Utility customers want the daily inspection round of their high-voltage yards done without sending people out.
We need a driverless wheeled substation inspection robot that we can build and sell to them.

1. Inspection: zoom pictures of meters, temperature pictures of joints and bushings, and sound recordings, also in rain and darkness. The view turns endlessly, and from 25° below level to 80° above.
2. Driving: 1 m/s on yard roads with no track or markers, finding its way by fixed landmarks up to 70 m off.
3. It turns round in a 1 m lane, and drives and parks on 20° ramps. Ground clearance is at least 70 mm.
4. Size: at most 900 mm long, 550 mm wide and 1,000 mm high, with the cameras in any position.
5. Mass: 70 kg, so that four people can lift it into a van.
6. Six hours of patrol per charge, at an average draw of 250 W.
7. It charges on our existing docks: 36 V batteries, two contacts 150 mm apart across the lane, 79 mm above the road.
8. Outdoor duty at −20 to +55 °C, IP55.
9. Safety: it stops within 0.4 m from full speed for obstacles and missing ground, and on touch. It has an emergency stop. Stop functions meet ISO 13849 performance level d.
10. It uses the yards' 2.4 GHz network.
11. Yard staff reach every fuse without tools.
12. Volume: 150 a year. This is a middle-priced industrial product: reliability comes first, but cost is watched.
13. Our shop turns, mills, grinds, broaches, cuts, bends, welds and coats metal. Regular suppliers cover heat treatment, castings, forgings, extrusions, spinnings, stampings, plastic and rubber parts, printed parts and electronics.

---

## What one-metre lanes and ramps ask of the wheels

Adding up battery, drives and structure gives about 80 kg, not 70. I size everything for 80 kg and report the excess below.

- **Ramp, 20°:** 80 × 9.81 × sin 20° = 268 N, or 9.4 N m at each of four 280 mm wheels.
- **Turning on the spot:** each tyre scrubs sideways with 0.8 × 196 = 157 N. With 328 mm wheelbase and 402 mm track, each wheel needs 157 × 164/201 × 0.14 = 18 N m. This case sizes the drive.
- **Standing on two wheels while scrubbing:** 392 N up and 314 N sideways at one tyre. This case sizes the axle.

## Where scanner, cameras and battery go

| Choice | Taken | Alternative | Why it loses |
|---|---|---|---|
| Turning | four driven wheels, skid steering | steered front axle | with 35° at the inner wheel, the circle is 1.34 m across at the rear axle's middle |
| Wheel drive | right-angle reducer, motor upright or leaning 15° | in-line gear motor | each side has 145 mm inside the wall; a 124 mm motor leaves 21 mm for its reducer |
| Scanner | own tower at one end, cameras at the other | scanner between column and camera head | its 158 mm body lifts the highest point from 877 to 1,035 mm |
| Pan and tilt | self-locking worm | planetary gear with brake | the brake is one more unit, and needs power to open |

The chassis is a welded box, 598 × 296 mm, of 3 mm sheet under a 6 mm flat ring. The battery stands between the axles, with drives and electronics in the end bays. The robot patrols camera end first, so the scanner looks back. Landmarks serve as well there; short-range sensors watch the way ahead.

## Keeping skid loads out of the reducer

A 200 W servo motor gives 0.64 N m. Through 40:1 that is about 24 N m rated and 48 N m peak. At 3,000 rpm the wheel turns at 75 rpm: 1.1 m/s. The two reducers of an axle stand 12 mm apart.

A reducer's flange is a poor place for 44 N m of sideways scrub. So each wheel has a stub axle in two 6204 bearings, in a housing bolted through the wall. The outer bearing sees (392 × 44 + 314 × 140)/24 = 2.6 kN, against a static rating of about 6.5 kN.

| Axis | Needs | Drive gives | Load path |
|---|---|---|---|
| Wheel | 18 N m | 24, peak 48 | reducer 40, peak 64 N m |
| Pan | about 1 N m: a 10 kg head 20 mm off balance on a ramp, and its acceleration | 5, peak 10 | two 6907 bearings |
| Tilt | 5 kg × 9.81 × 0.02 m = 1 N m | 8, peak 10 | two 6905 bearings |
| Wiper | 0.8 N × 42 mm = 0.03 N m | 0.1, peak 0.2 | leaf-spring arm |

Each wheel motor has a 0.7 N m brake. The lower pair alone holds 2 × 0.7 × 40/0.14 = 400 N on the ramp, 1.5 times the pull. Falling in at full speed, a pair gives 0.51 g; tipping is estimated at 0.53 g. Mass centre and brake torque must be measured before release.

## Aiming without cables winding up

The head turns round a hollow, fixed spindle. A slip ring inside it carries power and Ethernet, so pan is endless. A matched pair of spacers, 5.0 and 5.1 mm, lets one locknut preload the bearings. Both axes use the same 72-tooth bronze wheel, steel worm and bracket. At 10 N m the worm takes 10/0.036 = 278 N along its axis. Its 3.2° lead angle should lock the axis without power; vibration may make it creep, so that needs a test.

The tilt shaft is hollow too and carries the pods' leads. Tilt runs from −30 to +90°, and a keyed collar meets steel dowels 3° beyond each limit. The zoom pod has a wiper and a lamp.

## What 150 a year allows

| Pieces | Material | Process | What it asks of the shape |
|---|---|---|---|
| Chassis, bumper plates, hoods, lid, tower shells, guard | aluminium 5052-H32 | laser, fold, weld, powder coat | flat facets, bends of 2 or 4 mm inside |
| Mast cheeks, foot plates | aluminium 6061-T6 | laser, drill | flat outlines |
| Deck rails, lift brackets, head shell, pod tubes | aluminium 6063-T6 | extrusion, machined | one section; screw ports run through |
| Rims, neck | aluminium A356 | sand casting, machined | draft, and stock on fitted faces |
| Stub axles, worms | steel 42CrMo4 | turning, grinding | both bearing seats in one holding |
| Hubs | aluminium 7075-T6 | turning | pilot, face and bore in one chucking |
| Pan spindle, tilt shaft | stainless 303 | turning, milling | steps that shrink toward the ends |
| Pan housing, head side plates, worm brackets, pod caps | aluminium 6061-T6 | milling | few set-ups |
| Pedestal covers | ASA | injection moulding | two-part mould, no slides |
| Antenna boxes, microphone holders, air cowls | PA12 | nylon powder printing, paint | no tooling |

Bought are motors, reducers, worm wheels, bearings, seals, tyres, battery, scanner, cameras, lamp, sensors and controllers. Four small stainless cleats sit on the bulkheads.

## Air, water and leads

Two filtered fans under the lid blow over the battery into both end bays. The air leaves through raised cowls, so rain on the plates stays out. With 95 W of losses and 60 W of sun against 14.5 W/K, the bays run 11 K above the outside air: 66 °C on a 55 °C day. Their electronics are bought for 70 °C. These 4 K rest on estimates, to be measured in full sun. Heat in the sealed camera pods must still be worked out; their sun shields aren't in the model yet.

Leads end in plugs or ring lugs, and each hole passes its lead's plug; grommets that grip a lead are split. Tower and pedestal leads rise through one grommet in each end plate, and the head unplugs at a coupler on its column.

## Building it, and getting back in

Weld and coat the chassis, then fit rails and electronics trays. Lower each reducer in behind the wall and push its axle unit in from outside. Battery, harness, bumpers and wheels follow, then the gasketed end plates, hoods and tower. The head is built on the bench, bolted to its column, and set on the deck before the camera pods go on.

Four star knobs free the lid and eight thumb screws the battery cover. All blade fuses stand upright below. Four handles pull on brackets screwed to the chassis walls, 200 N each.

## Check against the brief

| Need | Verdict |
|---|---|
| 1. Inspection | Met for range: endless pan, −30 to +90°. Picture quality in rain and darkness to be tested, above all through the thermal window, which has no wiper; sound recordings too |
| 2. 1 m/s, landmarks at 70 m | Speed met: 1.1 m/s. Scanner rated 80 m; its range on the yards' own landmarks to be tested |
| 3. Lane, ramp, clearance | Lane met: 0.83 m circle. Ramp met by calculation, with 9.4 of 24 N m and 0.39 of the 0.53 g that tip it, but the safety controller allows only 0.1 m/s there; grip to be tested. Clearance met: 79 mm under the contacts |
| 4. Size | Met: 786 long, about 486 wide with the pods swinging, 877 high at the worst tilt |
| 5. 70 kg | **Missed:** about 80 kg estimated, 20 kg a person. The 16 kg battery must come out before lifting: 80 − 16 = 64 kg, to be weighed with the new sensors and bumper on |
| 6. Six hours | 36 V × 50 Ah / 250 W = 7.2 h with a new, warm pack. Six hours take 83% of that: capacity at −20 °C and with age must be checked, and a larger pack fitted if short. Real draw to be tested |
| 7. Dock | Contacts met as drawn: 150 mm apart, faces 79 mm up. Tyre squash and the dock's charging voltage to be checked |
| 8. Climate, IP55 | To be tested. The pack runs at 55 °C but is charged only up to 50 °C, a miss: on hotter days charging must wait for cooler hours |
| 9. Safety | 1.1 × 0.1 s + 1.1 × 0.45/2 = 0.36 m, to be tested. Emergency stop met: a button at the tower end. Its level d and the touch stop's must be worked out from failure data. **Level d missed** for obstacles and missing ground, as the obstacle sensors carry no such rating: rated ones must replace them, at more cost and mass; whether they fit under the bumpers and stand −20 to +55 °C is to be checked |
| 10. Network | Met: 2.4 GHz bridge, three antennas |
| 11. Fuses by hand | Met: blade fuses under the cover; those on the power board reset themselves |
| 12. Volume, cost | Processes suit 150 a year; not costed |
| 13. Shop | Met: all processes lie within shop and suppliers |

Weak spots still open:

- The end bays have no hatch. Tower or pedestal must come off first; dowels bring their aim back.
- The tower blocks part of the level view over its end, so the robot must turn to look there.
- The head's side gaskets have no screw in the middle of the floor edge. Their sealing there needs a spray test; a leak calls for a clamping strip.
- The cover mould and the large head extrusion serve only 150 robots a year; their cost per robot must be worked out.

Not accepted: an obstacle that the sensors miss at full speed is pushed on for up to 0.36 m after touching the bumper, and it may be a person. The rated sensors must span the robot's full width and stop it short of anyone in its way; a soft bumper front, its depth set by measuring the push, must protect those who step in closer. The length leaves 900 − 786 = 114 mm for both ends together; whether that is enough, and still lets the robot turn in its lane and reach the dock's contacts, is to be checked.

None of these changes is in the model that follows yet. The sensors and the bumper hold up its release; weight, charging and view hang on your answer. Would you accept 70 kg without the battery, charging after the day's heat, and turning the robot to see past its tower?

design.py (build123d, millimetres) builds the pieces and their assembly, and ends with product, the parts list, where each made piece names the folder of its shop programs. Its other words: bodies: what moves as one, the first standing still; joins: how the copies of a body hold; joints: a tree, each at 0 in the pose drawn; couples: gears, screws, belts and cables; rolls: how it runs on the floor; cables: drawn only; order: each copy with the way it comes from, and how far; show: about six seconds of the product at work; along: threaded on before the wire is fixed; yearly: how many are made in a year; spec: the ratings, loads, sizes and flows of such a product; drives: what moves each axis; tools: tool points with their payload; tolerances: datums, sizes and fits that matter, by piece. Part 1 of 6:

FILE: design.py
"""Wheeled substation inspection robot: skid-steered chassis, scanner tower, pan-tilt head with two camera pods."""

from functools import cache
from math import asin, atan2, cos, degrees, hypot, pi, radians, sin, sqrt, tan

from build123d import *


UP, DOWN, RIGHT, LEFT, BACK, FRONT = (0, 0, 1), (0, 0, -1), (1, 0, 0), (-1, 0, 0), (0, 1, 0), (0, -1, 0)
SIDES = (1, -1)
STANDING, HANGING = (Align.CENTER, Align.CENTER, Align.MIN), (Align.CENTER, Align.CENTER, Align.MAX)
SLOPE, MITRE = sin(radians(45)), tan(radians(22.5))

# Fasteners and fits
PITCH = {2: 0.4, 3: 0.5, 4: 0.7, 5: 0.8, 6: 1.0}
CLEAR = {2: 2.4, 3: 3.4, 4: 4.5, 5: 5.5, 6: 6.6}  # ISO 273, medium
CLINCH_HOLE = {3: 4.2, 4: 5.4, 5: 6.4, 6: 8.7}
KEY_W, KEY_SUNK, KEY_HUB, AXLE_KEY_L, HEAD_KEY_L = 6, 3.5, 2.8, 20, 25  # DIN 6885
SMALL_PIN, SIDE_PIN, PIN_SLIDE, PIN_SEAT = 3, 4, 4.02, 5  # ISO 2338
PANEL_HOLE, WIDE_PANEL_HOLE = 22.5, 30.5  # IEC 60947-5-1
SLIP, TIGHT, LEAD_IN = 0.04, 0.01, 0.5
EDGE_BREAK, RELIEF_L = 0.3, 10  # on the cut edges of large sheets, but for the short ones in their reliefs
GASKET_T, GASKET_GAP, FOAM_T, FOAM_GAP = 1, 0.8, 6, 4
LIMITER_D, LIMITER_GRIP = {3: 5, 4: 6}, 0.2  # steel rings in the gaskets, on which the screws clamp
LEAD_HOLE, LEAD_WAY, HARNESS_HOLE, HARNESS_WAY, VENT_HOLE = 15, 12, 25, 21, 11  # M8 and SMA plugs, 10 across, pass the first way, M12 plugs, 15 across, the second
SMA_D, SMA_PITCH, SMA_FLATS, SMA_NUT, SMA_JACK, BOX_ROOF = 6.35, 25.4 / 36, 8, 2, 7, 9  # IEC 61169-15, 1/4-36
CORD, GLAND = 1.5, 1.2  # O-rings on the chassis walls lie on steps of this depth
HOUSING_RING, SERVICE_RING, INSULATOR_RING, BUTTON_RING, CONTACT_RING = 89, 68, 40, 25, 20

# Axes. The tower's end, at -y, is called the front; the robot patrols toward +y, behind its cameras, ultrasonic sensors and long bumper.
TYRE_D, TYRE_W, TREAD_BLOCKS = 280, 64, 48
FRONT_AXLE, REAR_AXLE = -138, 190
PAN_Y, TILT_Z = 180, 712
PAN, TILT = 175, 11
TILT_RANGE = (-30, 90)
POD_OUT, POD_UP = 141, 12

# Chassis, from the middle of its underside
CLEARANCE = 88
BODY_X, BODY_Y, BODY_CORNER, BODY_H = 148, 299, 50, 246
WALL, WALL_R = 3, 4
RIM_T, RIM_W, BATTERY_BAY, END_BAY = 6, 17, 92, 128
CROSS_Y, CROSS_H = 108, 84
BATTERY, BATTERY_Y, TIE_X = (232, 156, 220), 10, 122  # it lifts out between microphone and pedestal
BATTERY_PLUG, BATTERY_PLUG_Y = (56, 22, 16), -59
BATTERY_LIP, BATTERY_FLARE = 20, (16, 30)  # the flare takes the pack from wherever the bay's mouth lets it down
DRIVER, DRIVER_Y, DRIVER_Z = (96, 70, 26), 185, 174
TRAY_W, TRAY_H, TRAY_FOOT, TRAY_STAY, THIN = 172, 238, 32, 18, 2  # the trays lift straight out past the drives
TRAY_X, TRAY_ARCH, TRAY_WINDOW, TRAY_ROWS = 78, (124, 28), (104, 68), (78, 180)
TRAY_Y = BODY_Y - WALL - TRAY_STAY - THIN
CONTACT_X, CONTACT_Y, CONTACT_TIP = 75, 143, 21
DRAIN_AT = (-105, 235)
WASHER_T, WAVE_T, NUT_H, LUG_T, LUG_L, LUG_BARREL = 1.6, 0.5, 5.2, 1, 18, 7  # M6
STOP_Z, SWITCH_Z, SERVICE_BOX, SERVICE_AT = 177, 185, (84, 80, 27), (44, 152)
BUMPER_Z, BUMPER_ROOT, BUMPER_FLANGE, EDGE_LEAD_X, EDGE_LEAD_Z = 160, 95, 43, 35, 20
BUMPER_RAIL, RAIL_DEEP, RAIL_WALL = 20, 10, 1.5  # box tube, open at its ends
FRONT_BUMPER = dict(corner=(120, 54), tip=(228, 8), radius=60, inner=[(110, -9), (220, -9)], edge=8, eye=22)
REAR_BUMPER = dict(corner=(115, 108), tip=(212, 64), radius=250, inner=[(160, 39), (206, 44)], edge=18, eye=84)

# Bought boxes: wide, high, deep; those on the trays with their places
CONVERTER, INERTIAL_UNIT, SLOPE_SENSOR, FUSE_UNIT, CHOPPER = (46, 56, 28), (40, 24, 16), (40, 48, 24), (90, 40, 34), (140, 44, 30)
GROUND_SENSOR, COUPLER, POD_BLOCK, SWITCH_UNIT, BRIDGE_UNIT = (40, 24, 34), (80, 44, 24), (36, 24, 12), (120, 74, 25), (90, 74, 25)
CONTACTOR, COMPUTER, CONTROLLER, SAFETY_UNIT = (40, 44, 36), (126, 90, 44), (120, 96, 30), (120, 96, 45)
POWER_UNITS = {"Safety controller": (SAFETY_UNIT, (0, TRAY_ROWS[0]))}
CONTROL_UNITS = {"Computer": (COMPUTER, (0, TRAY_ROWS[1])), "Motion controller": (CONTROLLER, (0, TRAY_ROWS[0]))}
MAXI_FUSE, MINI_FUSE, FUSE_OUT, FUSE_GAP = (29, 9, 9), (11, 4, 7), 26, 3  # ISO 8820-3, as far as they stand out of their holders
EAR, EAR_T, SOCKET_H = 7, 3, 4
SOCKET_D, SOCKET_PITCH = 12, 20  # for M12, RJ45 and power plugs, up to 16 across
SMALL_SOCKET_D, SMALL_PITCH = 9, 11  # for M8 and miniature plugs, up to 10 across
POWER_BOARD, POWER_BOARD_Y, HEAD_BOARD, BOARD_T, BOARD_EDGE, STANDOFF = (140, 90), TRAY_ROWS[1], (80, 80), 1.6, 5, 8
POWER_PLUGS = {"socket": (-51, -35), "dock": (-35, -35), "24 V": (-8, -35), "12 V": (19, -35), "battery": (46, -35), "precharge": (61, -14), "safety": (61, 13),
               "left fan": (52, 36), "right fan": (41, 36), "lamp": (30, 36), "controller": (10, 36), "switch": (-10, 36), "head": (-24, 36), "scanner": (-38, 36),
               "computer": (-52, 36), "feeds": (-9, -19.5)}
HEAD_PLUGS = {"supply": (-21.5, -33), "bus": (-12, -33), "pan motor": (-34, -13), "tilt motor": (-34, 17), "pan encoder": (19, -34), "tilt encoder": (34, -24),
              "thermal": (34, -11), "zoom": (34, 3), "wiper": (34, 20)}

# Wheel drive, along the axle from the wall's outer face
MOTOR_LEAN = 15
MOUNT_D, MOUNT_L, REDUCER_PILOT, REDUCER_PCD, WAIST_D, WAIST_Z = 90, 38, 64, 79, 70, (-26.5, -19.5)
OUTPUT_Z, OUTPUT_D, OUTPUT_PCD, OUTPUT_PIN = -22, 40, 31.5, 5  # ISO 9409-1-31.5-4-M5
MOTOR_Z, MOTOR_SEAT, MOTOR_W, MOTOR_L, MOTOR_PILOT, MOTOR_PCD = -111, 62, 60, 124, 50, 70
MOTOR_BOX, MOTOR_BOX_Z = (38, 18, 20), 100
COUPLING_D, COUPLING_L, COUPLING_SINK, AXLE_END, ACCESS_D = 45, 20, 7.4, 18, 8
AXLE_D, AXLE_BORE, AXLE_BEARING_W, AXLE_BEARINGS, AXLE_KEYS = 20, 47, 14, (2, 26), (-9.5, 53)
HOUSING_D, HOUSING_L, FLANGE_D, HOUSING_FLANGE = 60, 51, 94, 8
HUB_Z, HUB_FACE, HUB_T, HUB_END, HUB_PILOT, HUB_HOLE, AXLE_TIP = 40, 63, 9, 67, 40, 18, 80
# Rim, in the same frame
RIM_D, RIM_IN, RIM_OUT, RIM_LIP, WEB_IN, WEB_OUT = 214, 24, 82, 4, 74, 81
BEAD_D, SEAT_W, SEAT_ANGLE, HUMP_W, RIM_ROUND = 203.2, 7.5, 5, 4, 2  # ISO 5775, size 203, for a tyre with an inner tube
WELL_D, WELL_RAMP, WELL_WALL = 184, 3.5, 4  # a bead that lies in the well passes the far flange with 4 to spare
RIM_MIDDLE, RIM_HALF = (RIM_IN + RIM_OUT) / 2, (RIM_OUT - RIM_IN) / 2 - RIM_LIP
WELL_HALF = RIM_HALF - SEAT_W - HUMP_W
SPOKES, LUG_PCD, LUG_POCKET, LUG_SEAT, SPOKE_LEDGE = 5, 80, 19, 74, 1.5
VALVE_HOLE, VALVE_BEND, VALVE_MOUTH, VALVE_BASE, TUBE_T = 8.5, 20, 7, 14, 1  # ISO 4570 8V1; the mouth looks outward through a window
# Deck, from the middle of its skirt's lower edge; every facet slopes 45 degrees
DECK_Z, DECK_X, DECK_Y, DECK_CORNER, DECK_H = 334, 177, 321, 60, 74
HOOD_Y, LID_Y, LID_H = 109, 105, 43
TOP_X, TOP_Y = DECK_X - DECK_H, DECK_Y - DECK_H
TOP_CORNER = DECK_CORNER - DECK_H * (1 - MITRE)
VENT_R, VENT_DOWN, VENT_PITCH, VENT_ANGLE = 17, 54, 63, 25
HANDLE_Y, HANDLE_Z, HANDLE_D, HANDLE_LEG, HANDLE_R, HANDLE_BOW, HANDLE_ANGLE = 176, 10, 10, 9, 12, 124, 76
KNOB_Y, SKIRT_PITCH, RAIL_REACH, RAIL_SCREW_X = 70, 60, 13.5, 35
CAP_X, CAP_Y, CAP_PITCH = 112, 23, 43
PLATE_T, PLATE_Z, PLATE_LEAD_D = 4, RIM_T + FOAM_GAP, 40
CLEAT, CLEAT_AT = (28, 23, 1), (80, 58)
FAN_W, FAN_H, FAN_FLANGE, FAN_BORE, FAN_PITCH, FAN_X = 70, 15, 4, 66, 61.5, 38  # on the battery cover, roofed by the lid
MAT_POSTS, MAT_T, MAT_H = (80, 46), 10, 30
OUTLET, OUTLET_Y, GAUZE = (76, 34), 232.5, (90, 48, 0.5)
COWL, COWL_UPSTAND, COWL_SKIRT, COWL_FLANGE, COWL_EAR = (100, 58, 38), 25, 10, 3, 55
PLATE_PIN_Y, FOOT_PIN_Y = 190, 20
LIFT_T, LIFT_SCREW_X, LIFT_SCREW_Z, LIFT_NOTCH, SEAL_TOP = 6, 54, -16, (48, 14), 14
BEARER_X, BEARER_Y, BEARER_L = 62, 173, 106
FOOT_T, FOOT_X, FOOT_PITCH, SIDE_SCREW_Y, SIDE_SCREW_Z = 6, 84, 40, 194, 61
FOOT_Z = DECK_Z + DECK_H + FOOT_T
MAST_WINDOW, COLUMN_WINDOW = (90, 66), (64, 64)

# Tower, from the middle of its foot
TOWER_AT, TOWER_X, TOWER_Y, TOWER_CORNER, TOWER_H, TOWER_LOW = 178, 68, 47, 18, 364, 195
SHELL_SCREW_Y, REAR_SCREW_Z, FRONT_SCREW_Z, GUARD_SCREW_Z = 19, (26,), (26, 128), (183, 333)
CHEEK_T, CHEEK_Y, BRACKET_Z = 10, 27, (205, 321)
SCANNER, SCANNER_Z, STAY_Z = (132, 102, 158), 198, 298
GUARD_NOSE, GUARD_FLAT, GUARD_SHOULDER, GUARD_Z, SLOT_Z = -108, 36, -80, 190, (293, 318)
BRIM = [(50, -142), (99, -90), (99, -40), (70, -22)]
STATUS_Z, ANTENNA_BOX, ANTENNA_BOX_Z = 127, (44, 48, 60), 58
DECK_BOX_X, DECK_BOX_Y, DECK_BOX, DECK_BOX_TOP = 140, 180, (38, 54), 104
MIC_D, MIC_OUT, MIC_Z, HOLDER_H, HOLDER_NOSE = 46, 30, (74, 182), 24, 25

# Pedestal, from the middle of its foot
PEDESTAL_X, PEDESTAL_Y, PEDESTAL_H, COVER_T, COVER_DRAFT = 66, 72, 132.5, 3, 1
WING_X, WING_Z, WING_SWEEP = 141, (54, 101), 7
COLUMN, COLUMN_H, TOP_T, SEAM_L, SEAM_ROOM = 80, 133, 8, 50, 4.5
COVER_LIP, LAP_PLAY, COVER_LIFT, COVER_STAY, SOCKET_WAY = 2.5, 0.3, 0.2, 120, 15
SHUT_OFF, NUT_ROOM, NUT_NOTCH = 4, 6.2, 7  # the window round the column leans so many degrees wherever the mould shuts on itself
COVER_SCREWS = [(s * x, z) for s in SIDES for x, z in ((52, 21), (52, 116), (127, 78))]
SONAR_X, SONAR_Z = (51, 104), 78
NECK_W, NECK_H, NECK_LUG, NECK_PCD, NECK_TOP, NECK_WALL, NECK_DRAFT, NECK_STOCK = 98, 45, 8, 112, 8, 6, 3, 1.5

# Head, from the crossing of its axes: x forward, y along the tilt axis
HEAD_Y, SIDE_T, HEAD_WALL, BARREL_R = 76, 8, 4, 78
HEAD_FRONT, HEAD_REAR, HEAD_TOP, HEAD_FLOOR = 60, -92, 74, -100
HEAD_ROOF = [(-20, HEAD_TOP), (-72, 38), (-80, 16), (HEAD_REAR, 6)]
HEAD_PORTS = [(54, -70), (-85, -93), (-85, 2), (-22, 66), (27, 66), (72, 0)]
HEAD_PINS, SIDE_POCKET = [(-73, 16), (54, -93)], (42, 28)
HEAD_IN = HEAD_Y - SIDE_T
HEAD_GASKET_T, HEAD_GAP = 2, 1.5
NAME_PLATE, NAME_PLATE_Z = (64, 24, 1), -76
NECK_Z = FOOT_Z + COLUMN_H + TOP_T + NECK_H - TILT_Z
SPINDLE_PILOT, SPINDLE_PCD, SLIP_RING_PCD, CABLE_BORE = 36, 50, 29, 14
PAN_D, PAN_BORE, PAN_BEARINGS, PAN_SPIGOT, PAN_DECK = 35, 55, (-93, -78), 66, -83
PAN_SPACER, PAN_PRELOAD = PAN_BEARINGS[1] - PAN_BEARINGS[0] - 10, 0.1  # the outer rings stand so much further apart than the inner ones
PAN_OUTER_RINGS = (PAN_BEARINGS[0] - PAN_PRELOAD, PAN_BEARINGS[1])
SHAFT_D, SHAFT_BORE, SHAFT_END, SHAFT_COLLAR, TILT_BORE, TILT_BEARING = 25, 14, 22, 35, 42, 57
MODULE, TEETH, WORM_D, WORM_L, WORM_HEIGHT, BACKLASH = 1, 72, 18, 22, 24, 0.04
WHEEL_L, WHEEL_TEETH, RING_W, RING_L, COLLAR_L = 20, (4, 14), 6, 8, 12
HELIX = degrees(asin(MODULE / WORM_D))
LEAD = pi * MODULE / cos(radians(HELIX))
CENTRES = (WORM_D + TEETH * LEAD / pi) / 2
WORM_LEAN, STEPPER_Z, STEPPER_W, STEPPER_HOLES, STEPPER_SHAFT, STEPPER_L = 12.5, 43, 42, 31, 10, (40, 60)  # NEMA 17
LUG_AT, LUG_W, STOP_R, STOP_PIN, OVERRUN = -150, 10, 31, 6, 3
READER_R, SHELF_Z, SHELF_X, SHELF_GRIP, CABLE_SLOT = 44, 50, (-44.5, 51), 3, (44, 11)

# Pod, from the lens axis above the tilt axis: z forward, y up
POD_R, POD_KINK, POD_FLOOR, POD_FLAT, POD_WALL, POD_CROWN = 57, -26, -59, 33, 3, 56.5
POD_REAR, POD_SEATS, POD_FACE, VISOR = -122, (-109, 105), 118, (121, 146)
POD_PORTS = [(s * x, y) for s in SIDES for x, y in ((46, 20), (41, -38))]
POD_PAD, SADDLE, SADDLE_GLAND = 51, (60, 32, 14), 2
SADDLE_HUB, SADDLE_EAR, SADDLE_L, SADDLE_STEP, SLIT = 16, 20.5, 28, 3.5, 1.5
WINDOW_D, WINDOW_SEAT, WINDOW_PCD, WINDOW_Z, THERMAL_D = 69, 77, 83.5, 112.8, 42
CAMERA_FLOOR, CAMERA_REAR, CAMERA_SCREW_Z, POD_BLOCK_Z = -40, (18, 20), (28, 62), -38
WIPER_AT, WIPER_PARK, WIPER_BLADE = (-47, -15), 62, (12, 72)  # the blade passes the far edge of the lens
WIPER_BUSH, WIPER_PCD, WIPER_FLANGE, WIPER_TURN = 6, 19, 3, 108
ARM_T, ARM_W, ARM_Z, ARM_FREE = 0.5, 4, (9, 5.5), 3
LAMP_D, LAMP_Z, LAMP_BAR_T, LAMP_SCREW_Z, LAMP_BAR_Z, LAMP_LEAD_Z, PAD_Z = 50, (-3, 109), 5, (20, 80), (-20, -34), -54, (-75, 88)


# ---------------------------------------------------------------- places

def at(point, way=UP, x=None):
    """A place whose z points along way: out of the work, for a hole or a screw."""
    return Plane(point, x_dir=x, z_dir=way).location


def polar(r, angle):
    return r * cos(radians(angle)), r * sin(radians(angle))


def circle(d, count, z=0, start=0, way=UP):
    return [at((*polar(d / 2, start + 360 * k / count), z), way) for k in range(count)]


def sunk(places, depth):
    return [p * Pos(0, 0, -depth) for p in places]


def heights(*levels):
    return [Pos(0, 0, z) for z in levels]


def behind(places, depth):
    """The same holes, seen from the far side of depth."""
    return [p * Rot(180, 0, 0) for p in sunk(places, depth)]


def within(frames, places):
    return [f * p for f in (frames if isinstance(frames, list) else [frames]) for p in (places if isinstance(places, list) else [places])]


def key_places(d, *levels):
    return [at((d / 2 - KEY_SUNK, 0, z), RIGHT, UP) for z in levels]


def on_slope(side, y, z):
    """A place on the deck's side facet."""
    return at((side * (DECK_X - z), y, z), (side, 0, 1), BACK)


HALF_TURN = Rot(0, 0, 180)
BOTH_ENDS = [HALF_TURN, Location()]
CHASSIS, DECK = Pos(0, 0, CLEARANCE), Pos(0, 0, DECK_Z)
ENDS = within(DECK, BOTH_ENDS)
TOWER, PEDESTAL = Pos(0, -TOWER_AT, FOOT_Z), Pos(0, PAN_Y, FOOT_Z)
SPINDLE = Pos(0, PAN_Y, TILT_Z)
HEAD = SPINDLE * Rot(0, 0, PAN)
TILTED = HEAD * Rot(0, -TILT, 0)
SHAFT = TILTED * at((0, 0, 0), BACK, RIGHT)
PODS = [TILTED * at((0, -s * POD_OUT, POD_UP), RIGHT, BACK) for s in SIDES]  # zoom, thermal

CORNERS = {"front right": (1, FRONT_AXLE, MOTOR_LEAN), "front left": (-1, FRONT_AXLE, MOTOR_LEAN), "rear right": (1, REAR_AXLE, 0), "rear left": (-1, REAR_AXLE, 0)}
AXLES = [at((s * BODY_X, y, TYRE_D / 2), (s, 0, 0), (0, s, 0)) for s, y, _ in CORNERS.values()]
REDUCERS = [a * Rot(0, 0, s * lean) for a, (s, _, lean) in zip(AXLES, CORNERS.values())]
MOUNTS = [a * Rot(0, 0, 4 * s * lean) for a, (s, _, lean) in zip(AXLES, CORNERS.values())]  # one hole on in six and one back in eight gives the lean
WHEELS = within(AXLES, Rot(0, 0, 90))
MOTOR = at((0, MOTOR_SEAT, MOTOR_Z), BACK, RIGHT)
MOTORS = within(REDUCERS, MOTOR)
MOTOR_HOLES = circle(MOTOR_PCD, 4, 0, 45)
CLAMP_SCREW = at((11.5, -3, -10), FRONT)
ACCESS_HOLES = sunk(within(MOTORS, CLAMP_SCREW), (MOTOR * CLAMP_SCREW).position.Z)  # in the walls, behind the wheels
HOUSING_HOLES = circle(REDUCER_PCD, 6)
REDUCER_HOLES = circle(REDUCER_PCD, 8, -WALL - MOUNT_L, 22.5, DOWN)
OUTPUT_HOLES = circle(OUTPUT_PCD, 4, OUTPUT_Z, 45)
OUTPUT_DOWEL = circle(OUTPUT_PCD, 1, OUTPUT_Z, 90)
LUG_HOLES = circle(LUG_PCD, SPOKES, LUG_SEAT)
AXLE_KEY_SEATS = within(BOTH_ENDS, key_places(AXLE_END, AXLE_KEYS[0])) + key_places(AXLE_D, AXLE_KEYS[1])
VALVE = at((-WELL_D / 2, 0, RIM_MIDDLE), LEFT, UP)

TRAYS = within(BOTH_ENDS, at((0, TRAY_Y, WALL), FRONT, RIGHT))
TRAY_HOLES = [at((s * TRAY_X, THIN, TRAY_FOOT - 8), BACK) for s in SIDES]
TRAY_STAYS = [at((s * TRAY_X, y, 0)) for s in SIDES for y in (126, TRAY_H - 7)]
CROSS_MEMBERS = within(ENDS, at((0, CROSS_Y, -CROSS_H / 2), FRONT, RIGHT))
MEMBER_BACKS = within(CROSS_MEMBERS, at((0, 0, -WALL), DOWN, LEFT))
BOND = at((0, -25, 0))
DRIVERS = [at((s * (BODY_X - WALL), e * DRIVER_Y, DRIVER_Z), (-s, 0, 0), UP) for e in (-1, 1) for s in SIDES]
CONVERTERS = [CHASSIS * at((s * (BODY_X - WALL), -216, 67), (-s, 0, 0), UP) for s in SIDES]
STUD_UNITS = {  # size, place, and the sheet that their two studs are clinched into. The fuses stand upright in the mouth of the battery's bay
    "Inertial unit": (INERTIAL_UNIT, CHASSIS * Pos(0, CONTACT_Y, WALL), "Chassis pan-1"),
    "Brake chopper": (CHOPPER, CHASSIS * Pos(0, -207, WALL), "Chassis pan-1"),
    "Converter 24 V": (CONVERTER, CONVERTERS[0], "Right wall-1"),
    "Converter 12 V": (CONVERTER, CONVERTERS[1], "Left wall-1"),
    "Main fuse": (FUSE_UNIT, CROSS_MEMBERS[0] * Pos(-77, 20), "Cross member-1"),
    "Distribution block": (FUSE_UNIT, CROSS_MEMBERS[0] * Pos(77, 20), "Cross member-1"),
    "Contactor": (CONTACTOR, MEMBER_BACKS[0] * Pos(96, -20), "Cross member-1"),
    "Slope sensor": (SLOPE_SENSOR, MEMBER_BACKS[0] * Pos(-96, -16), "Cross member-1"),
    "Ethernet switch": (SWITCH_UNIT, MEMBER_BACKS[1] * Pos(66, 0), "Cross member-2"),
    "Wireless bridge": (BRIDGE_UNIT, MEMBER_BACKS[1] * Pos(-77, 0), "Cross member-2"),
}
DRAINS = within(BOTH_ENDS, at((*DRAIN_AT, 0), DOWN))
CONTACTS = [at((s * CONTACT_X, CONTACT_Y, 0)) for s in SIDES]
CONTACT_NUTS = sunk(within(CHASSIS, CONTACTS), -WALL - WASHER_T - WAVE_T)
LUGS = within(sunk(CONTACT_NUTS, -NUT_H) + [CROSS_MEMBERS[0] * BOND], Rot(0, 0, -90))
LUG_MOUTH = at((LUG_L, 0, LUG_BARREL / 2), RIGHT)
TIE_HOLES = [at((s * TIE_X, 0, 0), DOWN) for s in SIDES]
BATTERY_TOP = WALL + THIN + BATTERY[2]
STOP_BUTTON, KEY_SWITCH = (at((s * (BODY_X - BODY_CORNER / 2), BODY_CORNER / 2 - BODY_Y, z), (s, -1, 0), UP) for s, z in ((-1, STOP_Z), (1, SWITCH_Z)))
SERVICE = at((SERVICE_AT[0], -BODY_Y, SERVICE_AT[1]), FRONT, RIGHT)
SERVICE_HOLES = [at((s * 30, 0, 0)) for s in SIDES]
BUMPERS = within(BOTH_ENDS, Pos(0, BODY_Y, BUMPER_Z - CLEARANCE))
BUMPER_HOLES = [at((x, WALL, 12 - BUMPER_FLANGE), BACK) for x in (-70, 0, 70)]
EDGE_LEADS = within(BOTH_ENDS, [at((s * EDGE_LEAD_X, BODY_Y, EDGE_LEAD_Z), BACK) for s in SIDES])
RAIL_DROP = (DECK_X - BODY_X) - (DECK_Y - BODY_Y)
END_RAILS = within(BOTH_ENDS, Pos(0, BODY_Y, BODY_H - RAIL_DROP))
SIDE_RAILS = [Rot(0, 0, -s * 90) * Pos(0, BODY_X, BODY_H) for s in SIDES]
RAIL_HOLES = [at((s * RAIL_SCREW_X, -WALL, -11), FRONT) for s in SIDES]
PLATE_HOLES = [at((s * x, y, 0)) for s in SIDES for x, y in ((BODY_X - 9, 140), (BODY_X - 9, 240), (85, BODY_Y - 9))]
PLATE_PINS = [at((s * (BODY_X - 9), PLATE_PIN_Y, 0), DOWN) for s in SIDES]
COVER_HOLES = [at((x, s * (BATTERY_BAY + 7), 0)) for s in SIDES for x in (-125, 0, 125)] + [at((s * (BODY_X - 9), 0, 0)) for s in SIDES]
DECK_LEAD = at((0, TOWER_AT, 0))
PLATE_LEAD = DECK_LEAD * Pos(0, 0, PLATE_Z + PLATE_T)
OUTLET_AT = Pos(0, OUTLET_Y, PLATE_Z + PLATE_T)
COWL_HOLES = circle(2 * COWL_EAR, 2, COWL_FLANGE)
COVER = DECK * Pos(0, 0, PLATE_Z)
FANS = [Pos(s * FAN_X, 0, THIN) for s in SIDES]
FAN_HOLES = circle(FAN_PITCH * sqrt(2), 4, 0, 45)
COVER_STUDS = sunk(within(FANS, FAN_HOLES), THIN) + [Pos(s * MAT_POSTS[0], e * MAT_POSTS[1]) for s in SIDES for e in SIDES]
CLEATS = [at((s * CLEAT_AT[0], HOOD_Y, CLEAT_AT[1]), FRONT, RIGHT) for s in SIDES]
CLEAT_HOLES = [Pos(-8, -4), Pos(8, -4), Pos(0, 6)]

FOOT_HOLES = [at((s * FOOT_X, BEARER_Y + k * FOOT_PITCH, DECK_H + FOOT_T)) for s in SIDES for k in (-1, 0, 1)]
SIDE_HOLES = [on_slope(s, SIDE_SCREW_Y, SIDE_SCREW_Z) for s in SIDES]
KNOB_Z = DECK_X - BODY_X - RAIL_REACH - THIN * SLOPE
SKIRT_HOLES = [at((k * SKIRT_PITCH, DECK_Y - KNOB_Z + RAIL_DROP, KNOB_Z - RAIL_DROP), (0, 1, 1)) for k in (-1, 0, 1)]
KNOBS = [on_slope(s, e * KNOB_Y, KNOB_Z) for s in SIDES for e in SIDES]
LID_CAPS = {d: [at((CAP_X, CAP_Y + k * CAP_PITCH, LID_H)) for k in row] for d, row in ((PANEL_HOLE, SIDES), (WIDE_PANEL_HOLE, [0]))}
HANDLES = [on_slope(s, HANDLE_Y, HANDLE_Z) for s in SIDES]
HANDLE_X = HANDLE_R + (HANDLE_BOW - HANDLE_R) * cos(radians(HANDLE_ANGLE))
HANDLE_HOLES = [at((s * HANDLE_X, 0, 0)) for s in SIDES]
LIFT_BRACKETS = [Pos(s * BODY_X, HANDLE_Y, 0) * Rot(0, 0, -s * 90) for s in SIDES]
LIFT_HOLES = [at((s * LIFT_SCREW_X, LIFT_T, LIFT_SCREW_Z), BACK) for s in SIDES]
LIFT_SCREWS = within(ENDS, within(LIFT_BRACKETS, LIFT_HOLES))
BEARER_LEAD = at((BEARER_X, 0, 36), LEFT)
BEARERS = within(Pos(0, BEARER_Y, 0), [Location(), HALF_TURN])
FOOT_PIN = at((FOOT_X, FOOT_PIN_Y, DECK_H + FOOT_T))
FOOT_PINS = within(BEARERS, FOOT_PIN)
DECK_BOX_HOLES = [on_slope(1, DECK_BOX_Y + s * 19, DECK_X - DECK_BOX_X + 7) for s in SIDES]
DECK_BOX_LEAD = on_slope(1, DECK_BOX_Y, DECK_X - DECK_BOX_X + 3)
DECK_ANTENNA = at((DECK_BOX_X, DECK_BOX_Y, DECK_BOX_TOP))

CHEEK_X = TOWER_X - THIN - CHEEK_T / 2
MAST_HOLES = [at((s * CHEEK_X, e * 17, -FOOT_T), DOWN) for s in SIDES for e in SIDES]
REAR_SHELL_HOLES = [at((s * TOWER_X, SHELL_SCREW_Y, z), (s, 0, 0)) for s in SIDES for z in REAR_SCREW_Z]
FRONT_SHELL_HOLES = [at((s * TOWER_X, -SHELL_SCREW_Y, z), (s, 0, 0)) for s in SIDES for z in FRONT_SCREW_Z]
GUARD_HOLES = [at((s * TOWER_X, SHELL_SCREW_Y, z), (s, 0, 0)) for s in SIDES for z in GUARD_SCREW_Z]
BRACKET_HOLES = [at((s * (TOWER_X - THIN), 16, z), (s, 0, 0)) for s in SIDES for z in (BRACKET_Z[0] + 12, BRACKET_Z[1] - 12)]
SCANNER_HOLES = [at((s * 35, 1, z), BACK) for s in SIDES for z in (BRACKET_Z[0] + 25, BRACKET_Z[1] - 12)]
STAY, STAY_L = at((0, 1, STAY_Z), BACK), TOWER_Y - THIN - 1
STATUS_LAMP = at((0, -TOWER_Y, STATUS_Z), FRONT)
ANTENNA_BOXES = within([Location(), HALF_TURN], Pos(TOWER_X, 0, ANTENNA_BOX_Z))
BOX_HOLES = [at((3, s * 16, ANTENNA_BOX[2] / 2 + s * 21), RIGHT) for s in SIDES]
BOX_ANTENNA = at((ANTENNA_BOX[0] / 2 + 1, 0, ANTENNA_BOX[2]))
BOX_LEAD_Z = ANTENNA_BOX_Z + 22
CHEEK_LEADS = [at((s * (CHEEK_X - CHEEK_T / 2), 0, BOX_LEAD_Z), (-s, 0, 0)) for s in SIDES]
ANTENNAS = [*within(within(TOWER, ANTENNA_BOXES), BOX_ANTENNA), ENDS[0] * DECK_ANTENNA]
HOLDERS = [at((0, TOWER_Y, MIC_Z[0]), UP, RIGHT), at((0, TOWER_Y, MIC_Z[1]), DOWN, LEFT)]
HOLDER_HOLES = [at((s * 34, 7, -HOLDER_H / 2), BACK) for s in SIDES]
HOLDER_LEAD = at((0, 0, -14), FRONT)
SHELL_LEAD = HOLDERS[0] * HOLDER_LEAD * Pos(0, 0, THIN)

COVER_SEATS = [at((x, 2 * COVER_T - PEDESTAL_Y, z), FRONT) for x, z in COVER_SCREWS]
COVER_POSTS = sunk(COVER_SEATS, COVER_STAY)
WING_ROOT = PEDESTAL_X + 6
SWEEP = WING_SWEEP / (WING_X - WING_ROOT)
SONARS = [at((s * x, PEDESTAL_Y - k * SWEEP * (x - WING_ROOT), SONAR_Z), (s * k * SWEEP, 1, 0)) for s in SIDES for k, x in enumerate(SONAR_X)]
COLUMN_LEADS = [at((s * COLUMN / 2, 0, SONAR_Z), (s, 0, 0)) for s in SIDES]
HEAD_COUPLER = at((0, -COLUMN / 2, COLUMN_H / 2), FRONT, UP)
NECK = PEDESTAL * Pos(0, 0, COLUMN_H + TOP_T)
NECK_HOLES = circle(NECK_PCD, 4, NECK_LUG)
SPINDLE_HOLES = circle(SPINDLE_PCD, 4, NECK_Z, 45, DOWN)
SLIP_RING = Pos(0, 0, NECK_Z - 4)
SLIP_RING_HOLES = circle(SLIP_RING_PCD, 3, 0, 60, DOWN)

FLOOR_HOLES = [at((s * 36, y, HEAD_FLOOR), DOWN) for s in SIDES for y in (-30, 20)]
HEAD_VENT = at((-68, 0, HEAD_FLOOR), DOWN)
PAN_WHEEL = Pos(0, 0, PAN_DECK + WORM_HEIGHT - sum(WHEEL_TEETH) / 2)
PAN_WHEEL_Z = PAN_WHEEL.position.Z
SPINDLE_NUT_Z = PAN_WHEEL_Z + WHEEL_L + RING_L
SPINDLE_RELIEF, SPINDLE_RELIEF_D = (SPINDLE_NUT_Z - 1.5, SPINDLE_NUT_Z + 1.5), 22.7  # DIN 76
PAN_KEY_SEATS = key_places(SHAFT_D, PAN_WHEEL_Z + 0.5 + HEAD_KEY_L / 2)
TILT_KEY_SEATS = key_places(SHAFT_D, *[s * (SHAFT_COLLAR + WHEEL_L - 0.5 - HEAD_KEY_L / 2) for s in (-1, 1)])
SHAFT_ENDS = [SHAFT, *behind([SHAFT], 0)]
SHAFT_FLATS = [Pos(1.5 - SHAFT_END / 2, 0, s * (POD_OUT - POD_PAD + SADDLE[2] / 2)) for s in SIDES]
TILT_WHEEL = at((0, 0, -SHAFT_COLLAR), DOWN, RIGHT)
LEAN_X, LEAN_Z = polar(1, 180 - WORM_LEAN)
PAN_DRIVE = at((0, CENTRES, PAN_DECK + WORM_HEIGHT), LEFT, FRONT)
TILT_DRIVE = at((CENTRES * LEAN_X, WORM_HEIGHT - HEAD_IN, CENTRES * LEAN_Z), (-LEAN_Z, 0, LEAN_X), (LEAN_X, 0, LEAN_Z))
WORM_DRIVES = within(HEAD, [PAN_DRIVE, TILT_DRIVE])
WORMS = [WORM_DRIVES[0], WORM_DRIVES[1] * Rot(0, 0, 180 - TEETH * (WORM_LEAN + TILT))]
DRIVE_HOLES = [at((x, -WORM_HEIGHT, z), BACK) for x, z in ((0, -38), (-15.5, 30), (15.5, 30))]
DRIVE_PINS = [at((x, -WORM_HEIGHT, z), BACK) for x, z in ((10, -17), (-10, 34))]
STEPPER_SCREWS = circle(STEPPER_HOLES * sqrt(2), 4, STEPPER_Z - 5, 45, DOWN)
COUPLING_GRIPS = [at((0, 3, 28), BACK), at((0, 2.5, 36), BACK)]
RETAINER_HOLES = [at((s * 10, s * 10, -31), DOWN) for s in SIDES]
READER_HOLES = [at((READER_R, s * 8, 0)) for s in SIDES]
PAN_READER, TILT_READER = at((0, 0, PAN_DECK + 35), UP, RIGHT), at((0, HEAD_IN - 25, 0), FRONT, RIGHT)
READERS = within(HEAD, [PAN_READER, TILT_READER])
STOP_SPAN = OVERRUN + degrees(asin((LUG_W + STOP_PIN) / 2 / STOP_R))
STOP_PINS = [at((x, TILT_BEARING, z), FRONT) for x, z in (polar(STOP_R, LUG_AT + TILT_RANGE[0] - STOP_SPAN), polar(STOP_R, LUG_AT + TILT_RANGE[1] + STOP_SPAN))]
HEAD_BOARD_AT = at((2, 14, SHELF_Z + THIN - STANDOFF), DOWN, RIGHT)

SADDLES = [at((s * POD_PAD, -POD_UP, 0), (-s, 0, 0), DOWN) for s in SIDES]
POD_SADDLES = [pod * saddle for pod, saddle in zip(PODS, SADDLES)]
SADDLE_HOLES = [at((s * 22, e * 8, 0), DOWN) for s in SIDES for e in SIDES]
SADDLE_PINS = [at((s * 15.5, s * 11.5, 0), DOWN) for s in SIDES]
SADDLE_CLAMP = at((SADDLE_HUB, 15, SADDLE_L - 6), RIGHT)
FRONT_PORTS = [at((x, y, POD_FACE)) for x, y in POD_PORTS]
REAR_PORTS = [at((x, y, POD_REAR + 4), DOWN) for x, y in POD_PORTS]
WINDOW_HOLES = circle(WINDOW_PCD, 4, POD_SEATS[1], 45, DOWN)
CAMERA_HOLES = [at((0, CAMERA_FLOOR, z), FRONT) for z in CAMERA_SCREW_Z]
POD_TERMINALS = at((0, CAMERA_FLOOR, POD_BLOCK_Z), BACK, UP)
WIPER = Pos(*WIPER_AT, POD_FACE) * Rot(0, 0, WIPER_PARK)
WIPER_SEAT = Pos(*WIPER_AT, POD_SEATS[1]) * Rot(0, 0, WIPER_TURN)
WIPER_HOLES = circle(WIPER_PCD, 2, way=DOWN)
LAMP_HOLES, LAMP_BAR_HOLES, PAD_HOLES, LAMP_LEAD = ([at((0, POD_CROWN, z), BACK, RIGHT) for z in row] for row in (LAMP_SCREW_Z, LAMP_BAR_Z, PAD_Z, [LAMP_LEAD_Z]))
LAMP_FEET = [at((0, -LAMP_D / 2 - 1, z), FRONT) for z in LAMP_SCREW_Z]
PADS = within(PODS[0], PAD_HOLES[0]) + within(PODS[1], PAD_HOLES)
LAMP = Pos(0, POD_CROWN + LAMP_BAR_T + LAMP_D / 2 + 1, 0)


def ears(size):
    return [at((s * (size[0] / 2 + EAR), 0, EAR_T)) for s in SIDES]


def unit_holes(units):
    return [Pos(*place) * ear for size, place in units.values() for ear in ears(size)]


def board_holes(size):
    return [at((s * (size[0] / 2 - BOARD_EDGE), e * (size[1] / 2 - BOARD_EDGE), 0)) for s in SIDES for e in SIDES]


def sockets(place, columns=1, rows=1, pitch=SOCKET_PITCH):
    """The mouths of a group of sockets that stand on this place."""
    return [place * Pos((i - (columns - 1) / 2) * pitch, (k - (rows - 1) / 2) * pitch, SOCKET_H) for k in range(rows) for i in range(columns)]


def side_sockets(size, way, columns, rows, pitch=SOCKET_PITCH):
    """Sockets let into a flank of a box, where plugs and fingers have room."""
    wide, high, deep = size
    return sunk(sockets(at((way[0] * wide / 2, way[1] * high / 2, (deep + EAR_T) / 2), way, (-way[1], way[0], 0)), columns, rows, pitch), SOCKET_H - 1)


def head_ports(side, ports=HEAD_PORTS):
    return [at((x, side * HEAD_Y, z), (0, side, 0)) for x, z in ports]


def ground_sensor(eye, **_):
    """Hangs under a bumper's plate and looks out beneath its rail"""
    return at((-EDGE_LEAD_X, eye, -WALL), DOWN, RIGHT)


POWER_BOARD_AT = Pos(0, POWER_BOARD_Y, STANDOFF - THIN)
BOARDS = [CHASSIS * TRAYS[0] * POWER_BOARD_AT, HEAD * HEAD_BOARD_AT]
BOARD_HOLES = within(BOARDS[0], board_holes(POWER_BOARD)) + within(BOARDS[1], board_holes(HEAD_BOARD))
UNIT_AT = {name: CHASSIS * tray * Pos(*place) for tray, units in zip(TRAYS, (POWER_UNITS, CONTROL_UNITS)) for name, (_, place) in units.items()}
UNIT_HOLES = within(CHASSIS, within(TRAYS[0], unit_holes(POWER_UNITS)) + within(TRAYS[1], unit_holes(CONTROL_UNITS)))
UNIT_EARS = [place * ear for size, place, _ in STUD_UNITS.values() for ear in ears(size)]
UNIT_STUDS = sunk(UNIT_EARS, EAR_T + WALL)
GROUND_SENSORS = [CHASSIS * end * ground_sensor(**bumper) for end, bumper in zip(BUMPERS, (FRONT_BUMPER, REAR_BUMPER))]
END_STUDS = sunk(within(TRAYS, TRAY_STAYS), THIN + TRAY_STAY + WALL)
WALL_STUDS = sunk(within(DRIVERS, ears(DRIVER)), EAR_T + WALL)
FLOOR_STUDS = sunk(within(TRAYS, TRAY_HOLES), THIN + WALL)
SMALL_SOCKETS = {  # in each unit's own frame
    "Inertial unit": sockets(Pos(0, 0, INERTIAL_UNIT[2])), "Ground sensor": side_sockets(GROUND_SENSOR, LEFT, 1, 1),
    "Inlet fan": sockets(at((0, 0, 0), DOWN)), "Status lamp": sockets(at((0, 0, -24), DOWN)),
    "Microphone": sockets(at((0, 0, 10), DOWN)), "Ultrasonic sensor": sockets(at((0, 0, -16), DOWN)),
    "Stepper": sockets(at((0, STEPPER_W / 2, STEPPER_L[0] - 7), BACK)), "Long stepper": sockets(at((0, STEPPER_W / 2, STEPPER_L[1] - 7), BACK)),
    "Encoder read head": sockets(Pos(32, 0, RING_W)), "Pod terminal block": sockets(Pos(0, 0, POD_BLOCK[2]), 3, 2, SMALL_PITCH),
    **{name: sockets(at((0, 8, z), DOWN, RIGHT), 2, 1, SMALL_PITCH) for name, z in zip(("Zoom camera", "Thermal camera"), CAMERA_REAR)},
}
SOCKETS = {
    **SMALL_SOCKETS, "Antenna socket": [at((0, 0, -BOX_ROOF - SMA_JACK), DOWN)],
    "Battery": [mouth for (x, y, z), count in ((FRONT, 2), (RIGHT, 1), (LEFT, 1))
                for mouth in sockets(at((x * BATTERY_PLUG[0] / 2, BATTERY_PLUG_Y + y * BATTERY_PLUG[1] / 2, BATTERY[2] + BATTERY_PLUG[2] / 2), (x, y, z), UP), 1, count, 28)],
    **{f"Converter {volts} V": sockets(Pos(-16, 0, CONVERTER[2])) for volts in (24, 12)}, "Brake chopper": sockets(Pos(7 - CHOPPER[0] / 2, 0, CHOPPER[2])),
    "Contactor": side_sockets(CONTACTOR, FRONT, 2, 1) + side_sockets(CONTACTOR, BACK, 1, 1), "Slope sensor": side_sockets(SLOPE_SENSOR, FRONT, 1, 1),
    "Safety controller": side_sockets(SAFETY_UNIT, LEFT, 4, 2) + side_sockets(SAFETY_UNIT, RIGHT, 4, 2),
    "Main fuse": side_sockets(FUSE_UNIT, FRONT, 4, 1), "Distribution block": side_sockets(FUSE_UNIT, FRONT, 5, 2, 17),
    "Computer": side_sockets(COMPUTER, LEFT, 2, 1, 30) + side_sockets(COMPUTER, RIGHT, 2, 1, 30),
    "Motion controller": side_sockets(CONTROLLER, LEFT, 5, 1) + side_sockets(CONTROLLER, RIGHT, 5, 1),
    "Ethernet switch": side_sockets(SWITCH_UNIT, FRONT, 6, 1), "Wireless bridge": side_sockets(BRIDGE_UNIT, FRONT, 4, 1),
    "Motor driver": sockets(Pos(SOCKET_PITCH - DRIVER[0] / 2, 0, DRIVER[2]), 2, 3),
    "Wheel motor": sockets(at((0, -(MOTOR_W + MOTOR_BOX[1]) / 2, MOTOR_BOX_Z), DOWN, RIGHT), 2),
    "Laser scanner": sockets(at((0, -14, SCANNER_Z), DOWN, RIGHT), 2, 1, 44), "Head coupler": side_sockets(COUPLER, BACK, 4, 1) + side_sockets(COUPLER, FRONT, 4, 1)[::-1],
}


# ---------------------------------------------------------------- sketches and features that many pieces share

def mirrored(half):
    """A whole outline from its half at +x."""
    return [*half, *((-x, y) for x, y in reversed(half))]


def octagon(x, y, corner):
    return mirrored([(x - corner, -y), (x, corner - y), (x, y - corner), (x - corner, y)])


def corners_at(sketch, *points):
    return [sketch.vertices().sort_by_distance((*p, 0))[0] for p in points]


def outline(plane, points, radius=0):
    """A polygon, its corners rounded."""
    with BuildSketch(plane) as sketch:
        Polygon(*points, align=None)
        if radius:
            fillet(sketch.vertices(), radius)
    return sketch.sketch


def turned(*steps):
    """The half section of a piece that is turned about z: corners as (diameter, z) or (diameter, z, chamfer)."""
    with BuildSketch(Plane.XZ) as sketch:
        Polygon(*[(d / 2, z) for d, z, *_ in steps], align=None)
        for d, z, *edge in steps:
            if edge:
                chamfer(corners_at(sketch, (d / 2, z)), edge[0])
    return sketch.sketch


def folded(plane, points, t, r):
    """The section of a folded sheet: one face runs through points, the metal lies to its left, and bends have the inner radius r."""
    line = [Vector(*p) for p in points]
    ways = [(b - a).normalized() for a, b in zip(line, line[1:])]
    left = [Vector(-w.Y, w.X) for w in ways]
    other = [p + (a + b) * (t / (1 + a.dot(b))) for p, a, b in zip(line, left[:1] + left, left + left[-1:])]
    with BuildSketch(plane) as sketch:
        Polygon(*line, *reversed(other), align=None)
        for p, q, a, b in zip(line[1:], other[1:], ways, ways[1:]):
            outer, inner = (p, q) if a.cross(b).Z > 0 else (q, p)
            bend = corners_at(sketch, (outer.X, outer.Y))
            fillet(bend, r + t)
            fillet(corners_at(sketch, (inner.X, inner.Y)), r)
    return sketch.sketch


def drill(places, d, depth):
    with Locations(places):
        Cylinder(d / 2, depth, align=HANGING, mode=Mode.SUBTRACT)


def tap(places, m, depth):
    """Blind threads, with the core hole three pitches deeper."""
    drill(places, m, depth)
    drill(places, m - PITCH[m], depth + 3 * PITCH[m])


def counterbore(places, m, sink, depth):
    drill(places, CLEAR[m], depth)
    drill(places, {3: 6.5, 4: 8, 5: 9.5}[m], sink)


def countersink(places, m, depth):
    """For ISO 10642 heads."""
    with Locations(places):
        CounterSinkHole(CLEAR[m] / 2, 1.12 * m, depth, 90)


def bore(places, d, depth):
    """A seat with a lead-in."""
    drill(places, d, depth)
    with Locations(places):
        Cone(d / 2, d / 2 + LEAD_IN, LEAD_IN, align=HANGING, mode=Mode.SUBTRACT)


def window(places, size, depth):
    """A pocket or opening with round corners."""
    with BuildSketch(*places) as opening:
        RectangleRounded(*size, 8)
    extrude(opening.sketch, -depth, mode=Mode.SUBTRACT)


def socket_bodies(unit):
    with Locations(SOCKETS[unit]):
        Cylinder((SMALL_SOCKET_D if unit in SMALL_SOCKETS else SOCKET_D) / 2, SOCKET_H, align=HANGING)


def stud_holes(sheet):
    """For those of the units' studs that stand in the sheet at this place."""
    drill(behind(within(sheet.inverse(), UNIT_STUDS), 0), 4, WALL)


def key_seats(places, length):
    with BuildSketch(*places) as seats:
        SlotOverall(length, KEY_W)
    extrude(seats.sketch, KEY_W + 1, mode=Mode.SUBTRACT)


def pin_seats(places, d, depth):
    """Blind reamed holes, drilled 1 deeper."""
    drill(places, d, depth)
    drill(places, d - 0.2, depth + 1)


def keyway(d, length):
    Box(d / 2 + KEY_HUB, KEY_W, 2 * length, align=(Align.MIN, Align.CENTER, Align.CENTER), mode=Mode.SUBTRACT)

def edges_broken(sheet, square=lambda edge: False):
    """A folded sheet as it is after brushing: outline and vents are broken on both sides, but for the edges that are to stay square."""
    with BuildPart() as part:
        add(sheet)
        normals = {}
        for face in part.faces():
            for edge in face.edges().filter_by(lambda e: e.length > RELIEF_L and not e.is_closed and not square(e)):
                normals.setdefault(edge, []).append(face.normal_at(edge @ 0.5))
        chamfer([edge for edge, (a, b) in normals.items() if abs(a.dot(b)) < 0.01], EDGE_BREAK)
    return part.part


# ---------------------------------------------------------------- chassis

def weld_root(edge):
    """The inner edges along which end walls and side walls meet."""
    x, y, _ = edge @ 0.5
    return hypot(abs(x) - (BODY_X - BODY_CORNER - WALL * MITRE), abs(y) - (BODY_Y - WALL)) < EDGE_BREAK


def chassis_pan():
    """The floor, with both end walls folded up."""
    flat = BODY_Y - WALL - WALL_R
    with BuildPart() as pan:
        section = folded(Plane.YZ, [(-BODY_Y, BODY_H), (-BODY_Y, 0), (BODY_Y, 0), (BODY_Y, BODY_H)], WALL, WALL_R)
        extrude(section, BODY_X - BODY_CORNER - WALL * MITRE, both=True)
        extrude(outline(Plane.XY, octagon(BODY_X, flat, BODY_CORNER - WALL - WALL_R)), WALL)
        drill(behind(FLOOR_STUDS + END_STUDS, 0), 4, WALL)
        drill(TIE_HOLES, CLINCH_HOLE[5], WALL)
        drill(behind(CONTACTS, 0), 10.2, WALL)
        drill(sunk(within(BUMPERS, BUMPER_HOLES), WALL), CLINCH_HOLE[6], WALL)
        drill(EDGE_LEADS, LEAD_WAY, WALL)
        drill(DRAINS, VENT_HOLE, WALL)
        stud_holes(CHASSIS)
        drill(within(END_RAILS, RAIL_HOLES) + within(SERVICE, SERVICE_HOLES), CLEAR[4], WALL)
        drill([SERVICE], 20, WALL)
    return pan.part


def make_chassis_pan():
    return edges_broken(chassis_pan(), weld_root)


def chassis_side(side):
    """A side wall with its two corner facets; it meets the end walls corner to corner."""
    short = WALL * MITRE * SLOPE
    half = [(BODY_X - BODY_CORNER + short, short - BODY_Y), (BODY_X, BODY_CORNER - BODY_Y)]
    axles = within(CHASSIS.inverse(), AXLES)
    with BuildPart() as wall:
        line = [(side * x, side * y) for x, y in half + [(x, -y) for x, y in reversed(half)]]
        extrude(folded(Plane.XY.offset(WALL), line, WALL, WALL_R), BODY_H - WALL)
        drill(axles, REDUCER_PILOT + 0.5, WALL)
        drill(within(axles, HOUSING_HOLES), CLEAR[5], WALL)
        drill(within(CHASSIS.inverse(), ACCESS_HOLES), ACCESS_D, WALL)
        drill(behind(WALL_STUDS, 0), 4, WALL)
        stud_holes(CHASSIS)
        drill(within(SIDE_RAILS, RAIL_HOLES), CLEAR[4], WALL)
        drill(sunk(within(CHASSIS.inverse(), LIFT_SCREWS), LIFT_T), CLINCH_HOLE[5], WALL)
        drill([KEY_SWITCH if side > 0 else STOP_BUTTON], PANEL_HOLE, WALL)
    return wall.part


def make_right_wall():
    return edges_broken(chassis_side(1), weld_root)


def make_left_wall():
    return edges_broken(chassis_side(-1), weld_root)


def make_chassis_frame():
    """The flat ring on the walls: gasket face of the three bays"""
    x, y, corner = BODY_X - RIM_W, BODY_Y - RIM_W, BODY_CORNER - 10
    with BuildPart() as frame:
        extrude(outline(Plane.XY, octagon(BODY_X, BODY_Y, BODY_CORNER), WALL + WALL_R), RIM_T)
        for s in SIDES:
            bay = mirrored([(x, s * END_BAY), (x, s * (y - corner)), (x - corner, s * y)])
            extrude(outline(Plane.XY, bay, 4), RIM_T, mode=Mode.SUBTRACT)
        extrude(outline(Plane.XY, mirrored([(x, -BATTERY_BAY), (x, BATTERY_BAY)]), 4), RIM_T, mode=Mode.SUBTRACT)
        drill(behind(within(BOTH_ENDS, PLATE_HOLES) + COVER_HOLES, 0), 4, RIM_T)
        drill(within(BOTH_ENDS, PLATE_PINS), SIDE_PIN, RIM_T)
    return frame.part


def make_bay_gasket():
    with BuildPart() as gasket:
        extrude(make_chassis_frame().faces().sort_by(Axis.Z)[0], FOAM_T, UP)
        drill(behind(within(BOTH_ENDS, PLATE_HOLES) + COVER_HOLES, 0), LIMITER_D[4] - LIMITER_GRIP, FOAM_T)
        drill(within(BOTH_ENDS, PLATE_PINS), CLEAR[4], FOAM_T)
    return gasket.part


def make_cross_member():
    """It has the holes for either end; air and cables pass under it"""
    with BuildPart() as member:
        Box(2 * (BODY_X - WALL), CROSS_H, WALL, align=HANGING)
        for end in CROSS_MEMBERS:
            stud_holes(end)
        drill([BOND], 6, WALL)
    return member.part


def make_battery_tray():
    x, y = (side / 2 + 0.5 + THIN for side in BATTERY[:2])
    across, along = (mirrored([(-half - BATTERY_FLARE[0], BATTERY_LIP + BATTERY_FLARE[1]), (-half, BATTERY_LIP), (-half, 0)]) for half in (x, y))
    with BuildPart() as tray:
        for s in SIDES:
            extrude(folded(Plane.XZ.offset(s * (y - 30)), across, THIN, THIN), 18, both=True)
        extrude(folded(Plane.YZ, along, THIN, THIN), x - 22, both=True)
        with BuildSketch():
            RectangleRounded(2 * x - 90, 2 * y - 70, 15)
        extrude(amount=THIN, mode=Mode.SUBTRACT)
    return tray.part


def make_battery_bar():
    with BuildPart() as bar:
        extrude(folded(Plane.YZ, [(-18, 14), (-18, 0), (18, 0), (18, 14)], THIN, THIN), TIE_X + 8, both=True)
        drill(TIE_HOLES, CLEAR[6], THIN)
    return bar.part


def make_battery_cover():
    with BuildPart() as cover:
        with BuildSketch():
            RectangleRounded(2 * BODY_X - 4, 2 * LID_Y + 2, 5)
        extrude(amount=THIN)
        drill(behind(COVER_HOLES, 0), CLEAR[4], THIN)
        drill(FANS, FAN_BORE, THIN)
        drill(behind(COVER_STUDS, 0), 4, THIN)
    return cover.part


def bumper_line(corner, tip, **_):
    return mirrored([tip, corner])


def bumper_path(bumper, z):
    with BuildLine(Plane.XY.offset(z)) as path:
        FilletPolyline(*bumper_line(**bumper), radius=bumper["radius"] + WALL)
    return path.wire()


def edge_lead(bumper):
    """Where the safety edge's lead passes the rail"""
    return at((EDGE_LEAD_X, bumper["corner"][1], -WALL - BUMPER_RAIL / 2), BACK)


def bumper_plate(corner, tip, radius, inner, eye, **_):
    """The tread plate, with a flange folded down against the end wall."""
    bend = WALL + WALL_R
    with BuildPart() as plate:
        with BuildSketch(Plane.XY.offset(-WALL)) as plan:
            Polygon(*mirrored([(BUMPER_ROOT + 4, bend + 2), (BUMPER_ROOT + 4, 1), *inner, tip, corner]), align=None)
            fillet(corners_at(plan, *mirrored([corner])), radius + WALL)
            fillet(corners_at(plan, *mirrored(inner)), 4)
        extrude(amount=WALL)
        extrude(folded(Plane.YZ, [(bend + 5, 0), (0, 0), (0, -BUMPER_FLANGE)], WALL, WALL_R), BUMPER_ROOT, both=True)
        drill(BUMPER_HOLES, CLEAR[6], WALL)
        drill(sunk(within(ground_sensor(eye), ears(GROUND_SENSOR)), EAR_T), 4, WALL)
    return plate.part


def rail_middle(bumper):
    return bumper_path(bumper, 0).offset_2d(RAIL_DEEP / 2, side=Side.LEFT, closed=False).moved(Pos(0, 0, -WALL - BUMPER_RAIL / 2))


def bumper_rail(bumper):
    path = rail_middle(bumper)
    with BuildPart() as rail:
        with BuildSketch(Plane(path @ 0, UP, path % 0)):
            Rectangle(BUMPER_RAIL, RAIL_DEEP)
            offset(amount=-RAIL_WALL, mode=Mode.SUBTRACT)
        sweep(path=path)
        drill([edge_lead(bumper)], LEAD_WAY, RAIL_DEEP)
    return rail.part


def make_front_bumper():
    return edges_broken(bumper_plate(**FRONT_BUMPER))


def make_rear_bumper():
    return edges_broken(bumper_plate(**REAR_BUMPER))


def make_front_bumper_rail():
    return bumper_rail(FRONT_BUMPER)


def make_rear_bumper_rail():
    return bumper_rail(REAR_BUMPER)


def make_safety_edge(bumper):
    """A hollow rubber switching strip along the rail."""
    high, deep = BUMPER_RAIL, bumper["edge"]
    path = bumper_path(bumper, -1 - high / 2)
    with BuildPart() as edge:
        with BuildSketch(Plane(path @ 0, (path % 0).cross(Vector(UP)), path % 0)) as section:
            Rectangle(deep, high, align=(Align.MIN, Align.CENTER))
            fillet(section.vertices().group_by(Axis.X)[-1], min(deep - 2, 9))
            with Locations((deep / 2, 0)):
                Ellipse(deep / 2 - 2.5, high / 2 - 4, mode=Mode.SUBTRACT)
        sweep(path=path)
    return edge.part


# ---------------------------------------------------------------- wheel

def rim_opening(plane, root, tip):
    """A rounded wedge with an arc for its outer side; root and tip are its corners at +y."""
    with BuildSketch(plane) as opening:
        with BuildLine():
            Polyline(tip, root, (root[0], -root[1]), (tip[0], -tip[1]))
            ThreePointArc((tip[0], -tip[1]), (Vector(tip).length, 0), tip)
        make_face()
        fillet(opening.vertices(), 3)
    return opening.sketch


def rim_windows():
    """The cast openings of five twin spokes; their sides slope toward the outer face, and a ledge runs round each."""
    depth = WEB_OUT - WEB_IN + 4
    for k in range(SPOKES):
        between, along = (Plane.XY.offset(WEB_IN).rotated((0, 0, (k + half) * 360 / SPOKES)) for half in (0.5, 0))
        loft([rim_opening(between, (47, 4), (85, 24)), rim_opening(between.offset(depth), (43, 5), (95, 32))], mode=Mode.SUBTRACT)
        ledge = between.offset(WEB_OUT - WEB_IN - SPOKE_LEDGE)
        loft([rim_opening(ledge, (41, 6.5), (94, 36)), rim_opening(between.offset(depth), (40, 7), (95, 37.5))], mode=Mode.SUBTRACT)
        extrude(outline(along, [(54, -6.5), (75, -8), (75, 8), (54, 6.5)], 2), depth, taper=-6, mode=Mode.SUBTRACT)
        step = along.offset(WEB_OUT - WEB_IN - 3)
        extrude(outline(step, [(66, -9.5), (94, -11), (94, 11), (66, 9.5)], 2), 7, taper=-6, mode=Mode.SUBTRACT)


def rim_hollow():
    """The as-cast inside of web and barrel."""
    barrel, edge = WELL_D - 2 * WELL_WALL, RIM_MIDDLE - WELL_HALF
    return [(FLANGE_D + 4, WEB_IN), (barrel - 1, WEB_IN, 2), (barrel + 0.5, edge + 0.5), (BEAD_D - 10, edge - 3.5), (BEAD_D - 9, RIM_IN)]
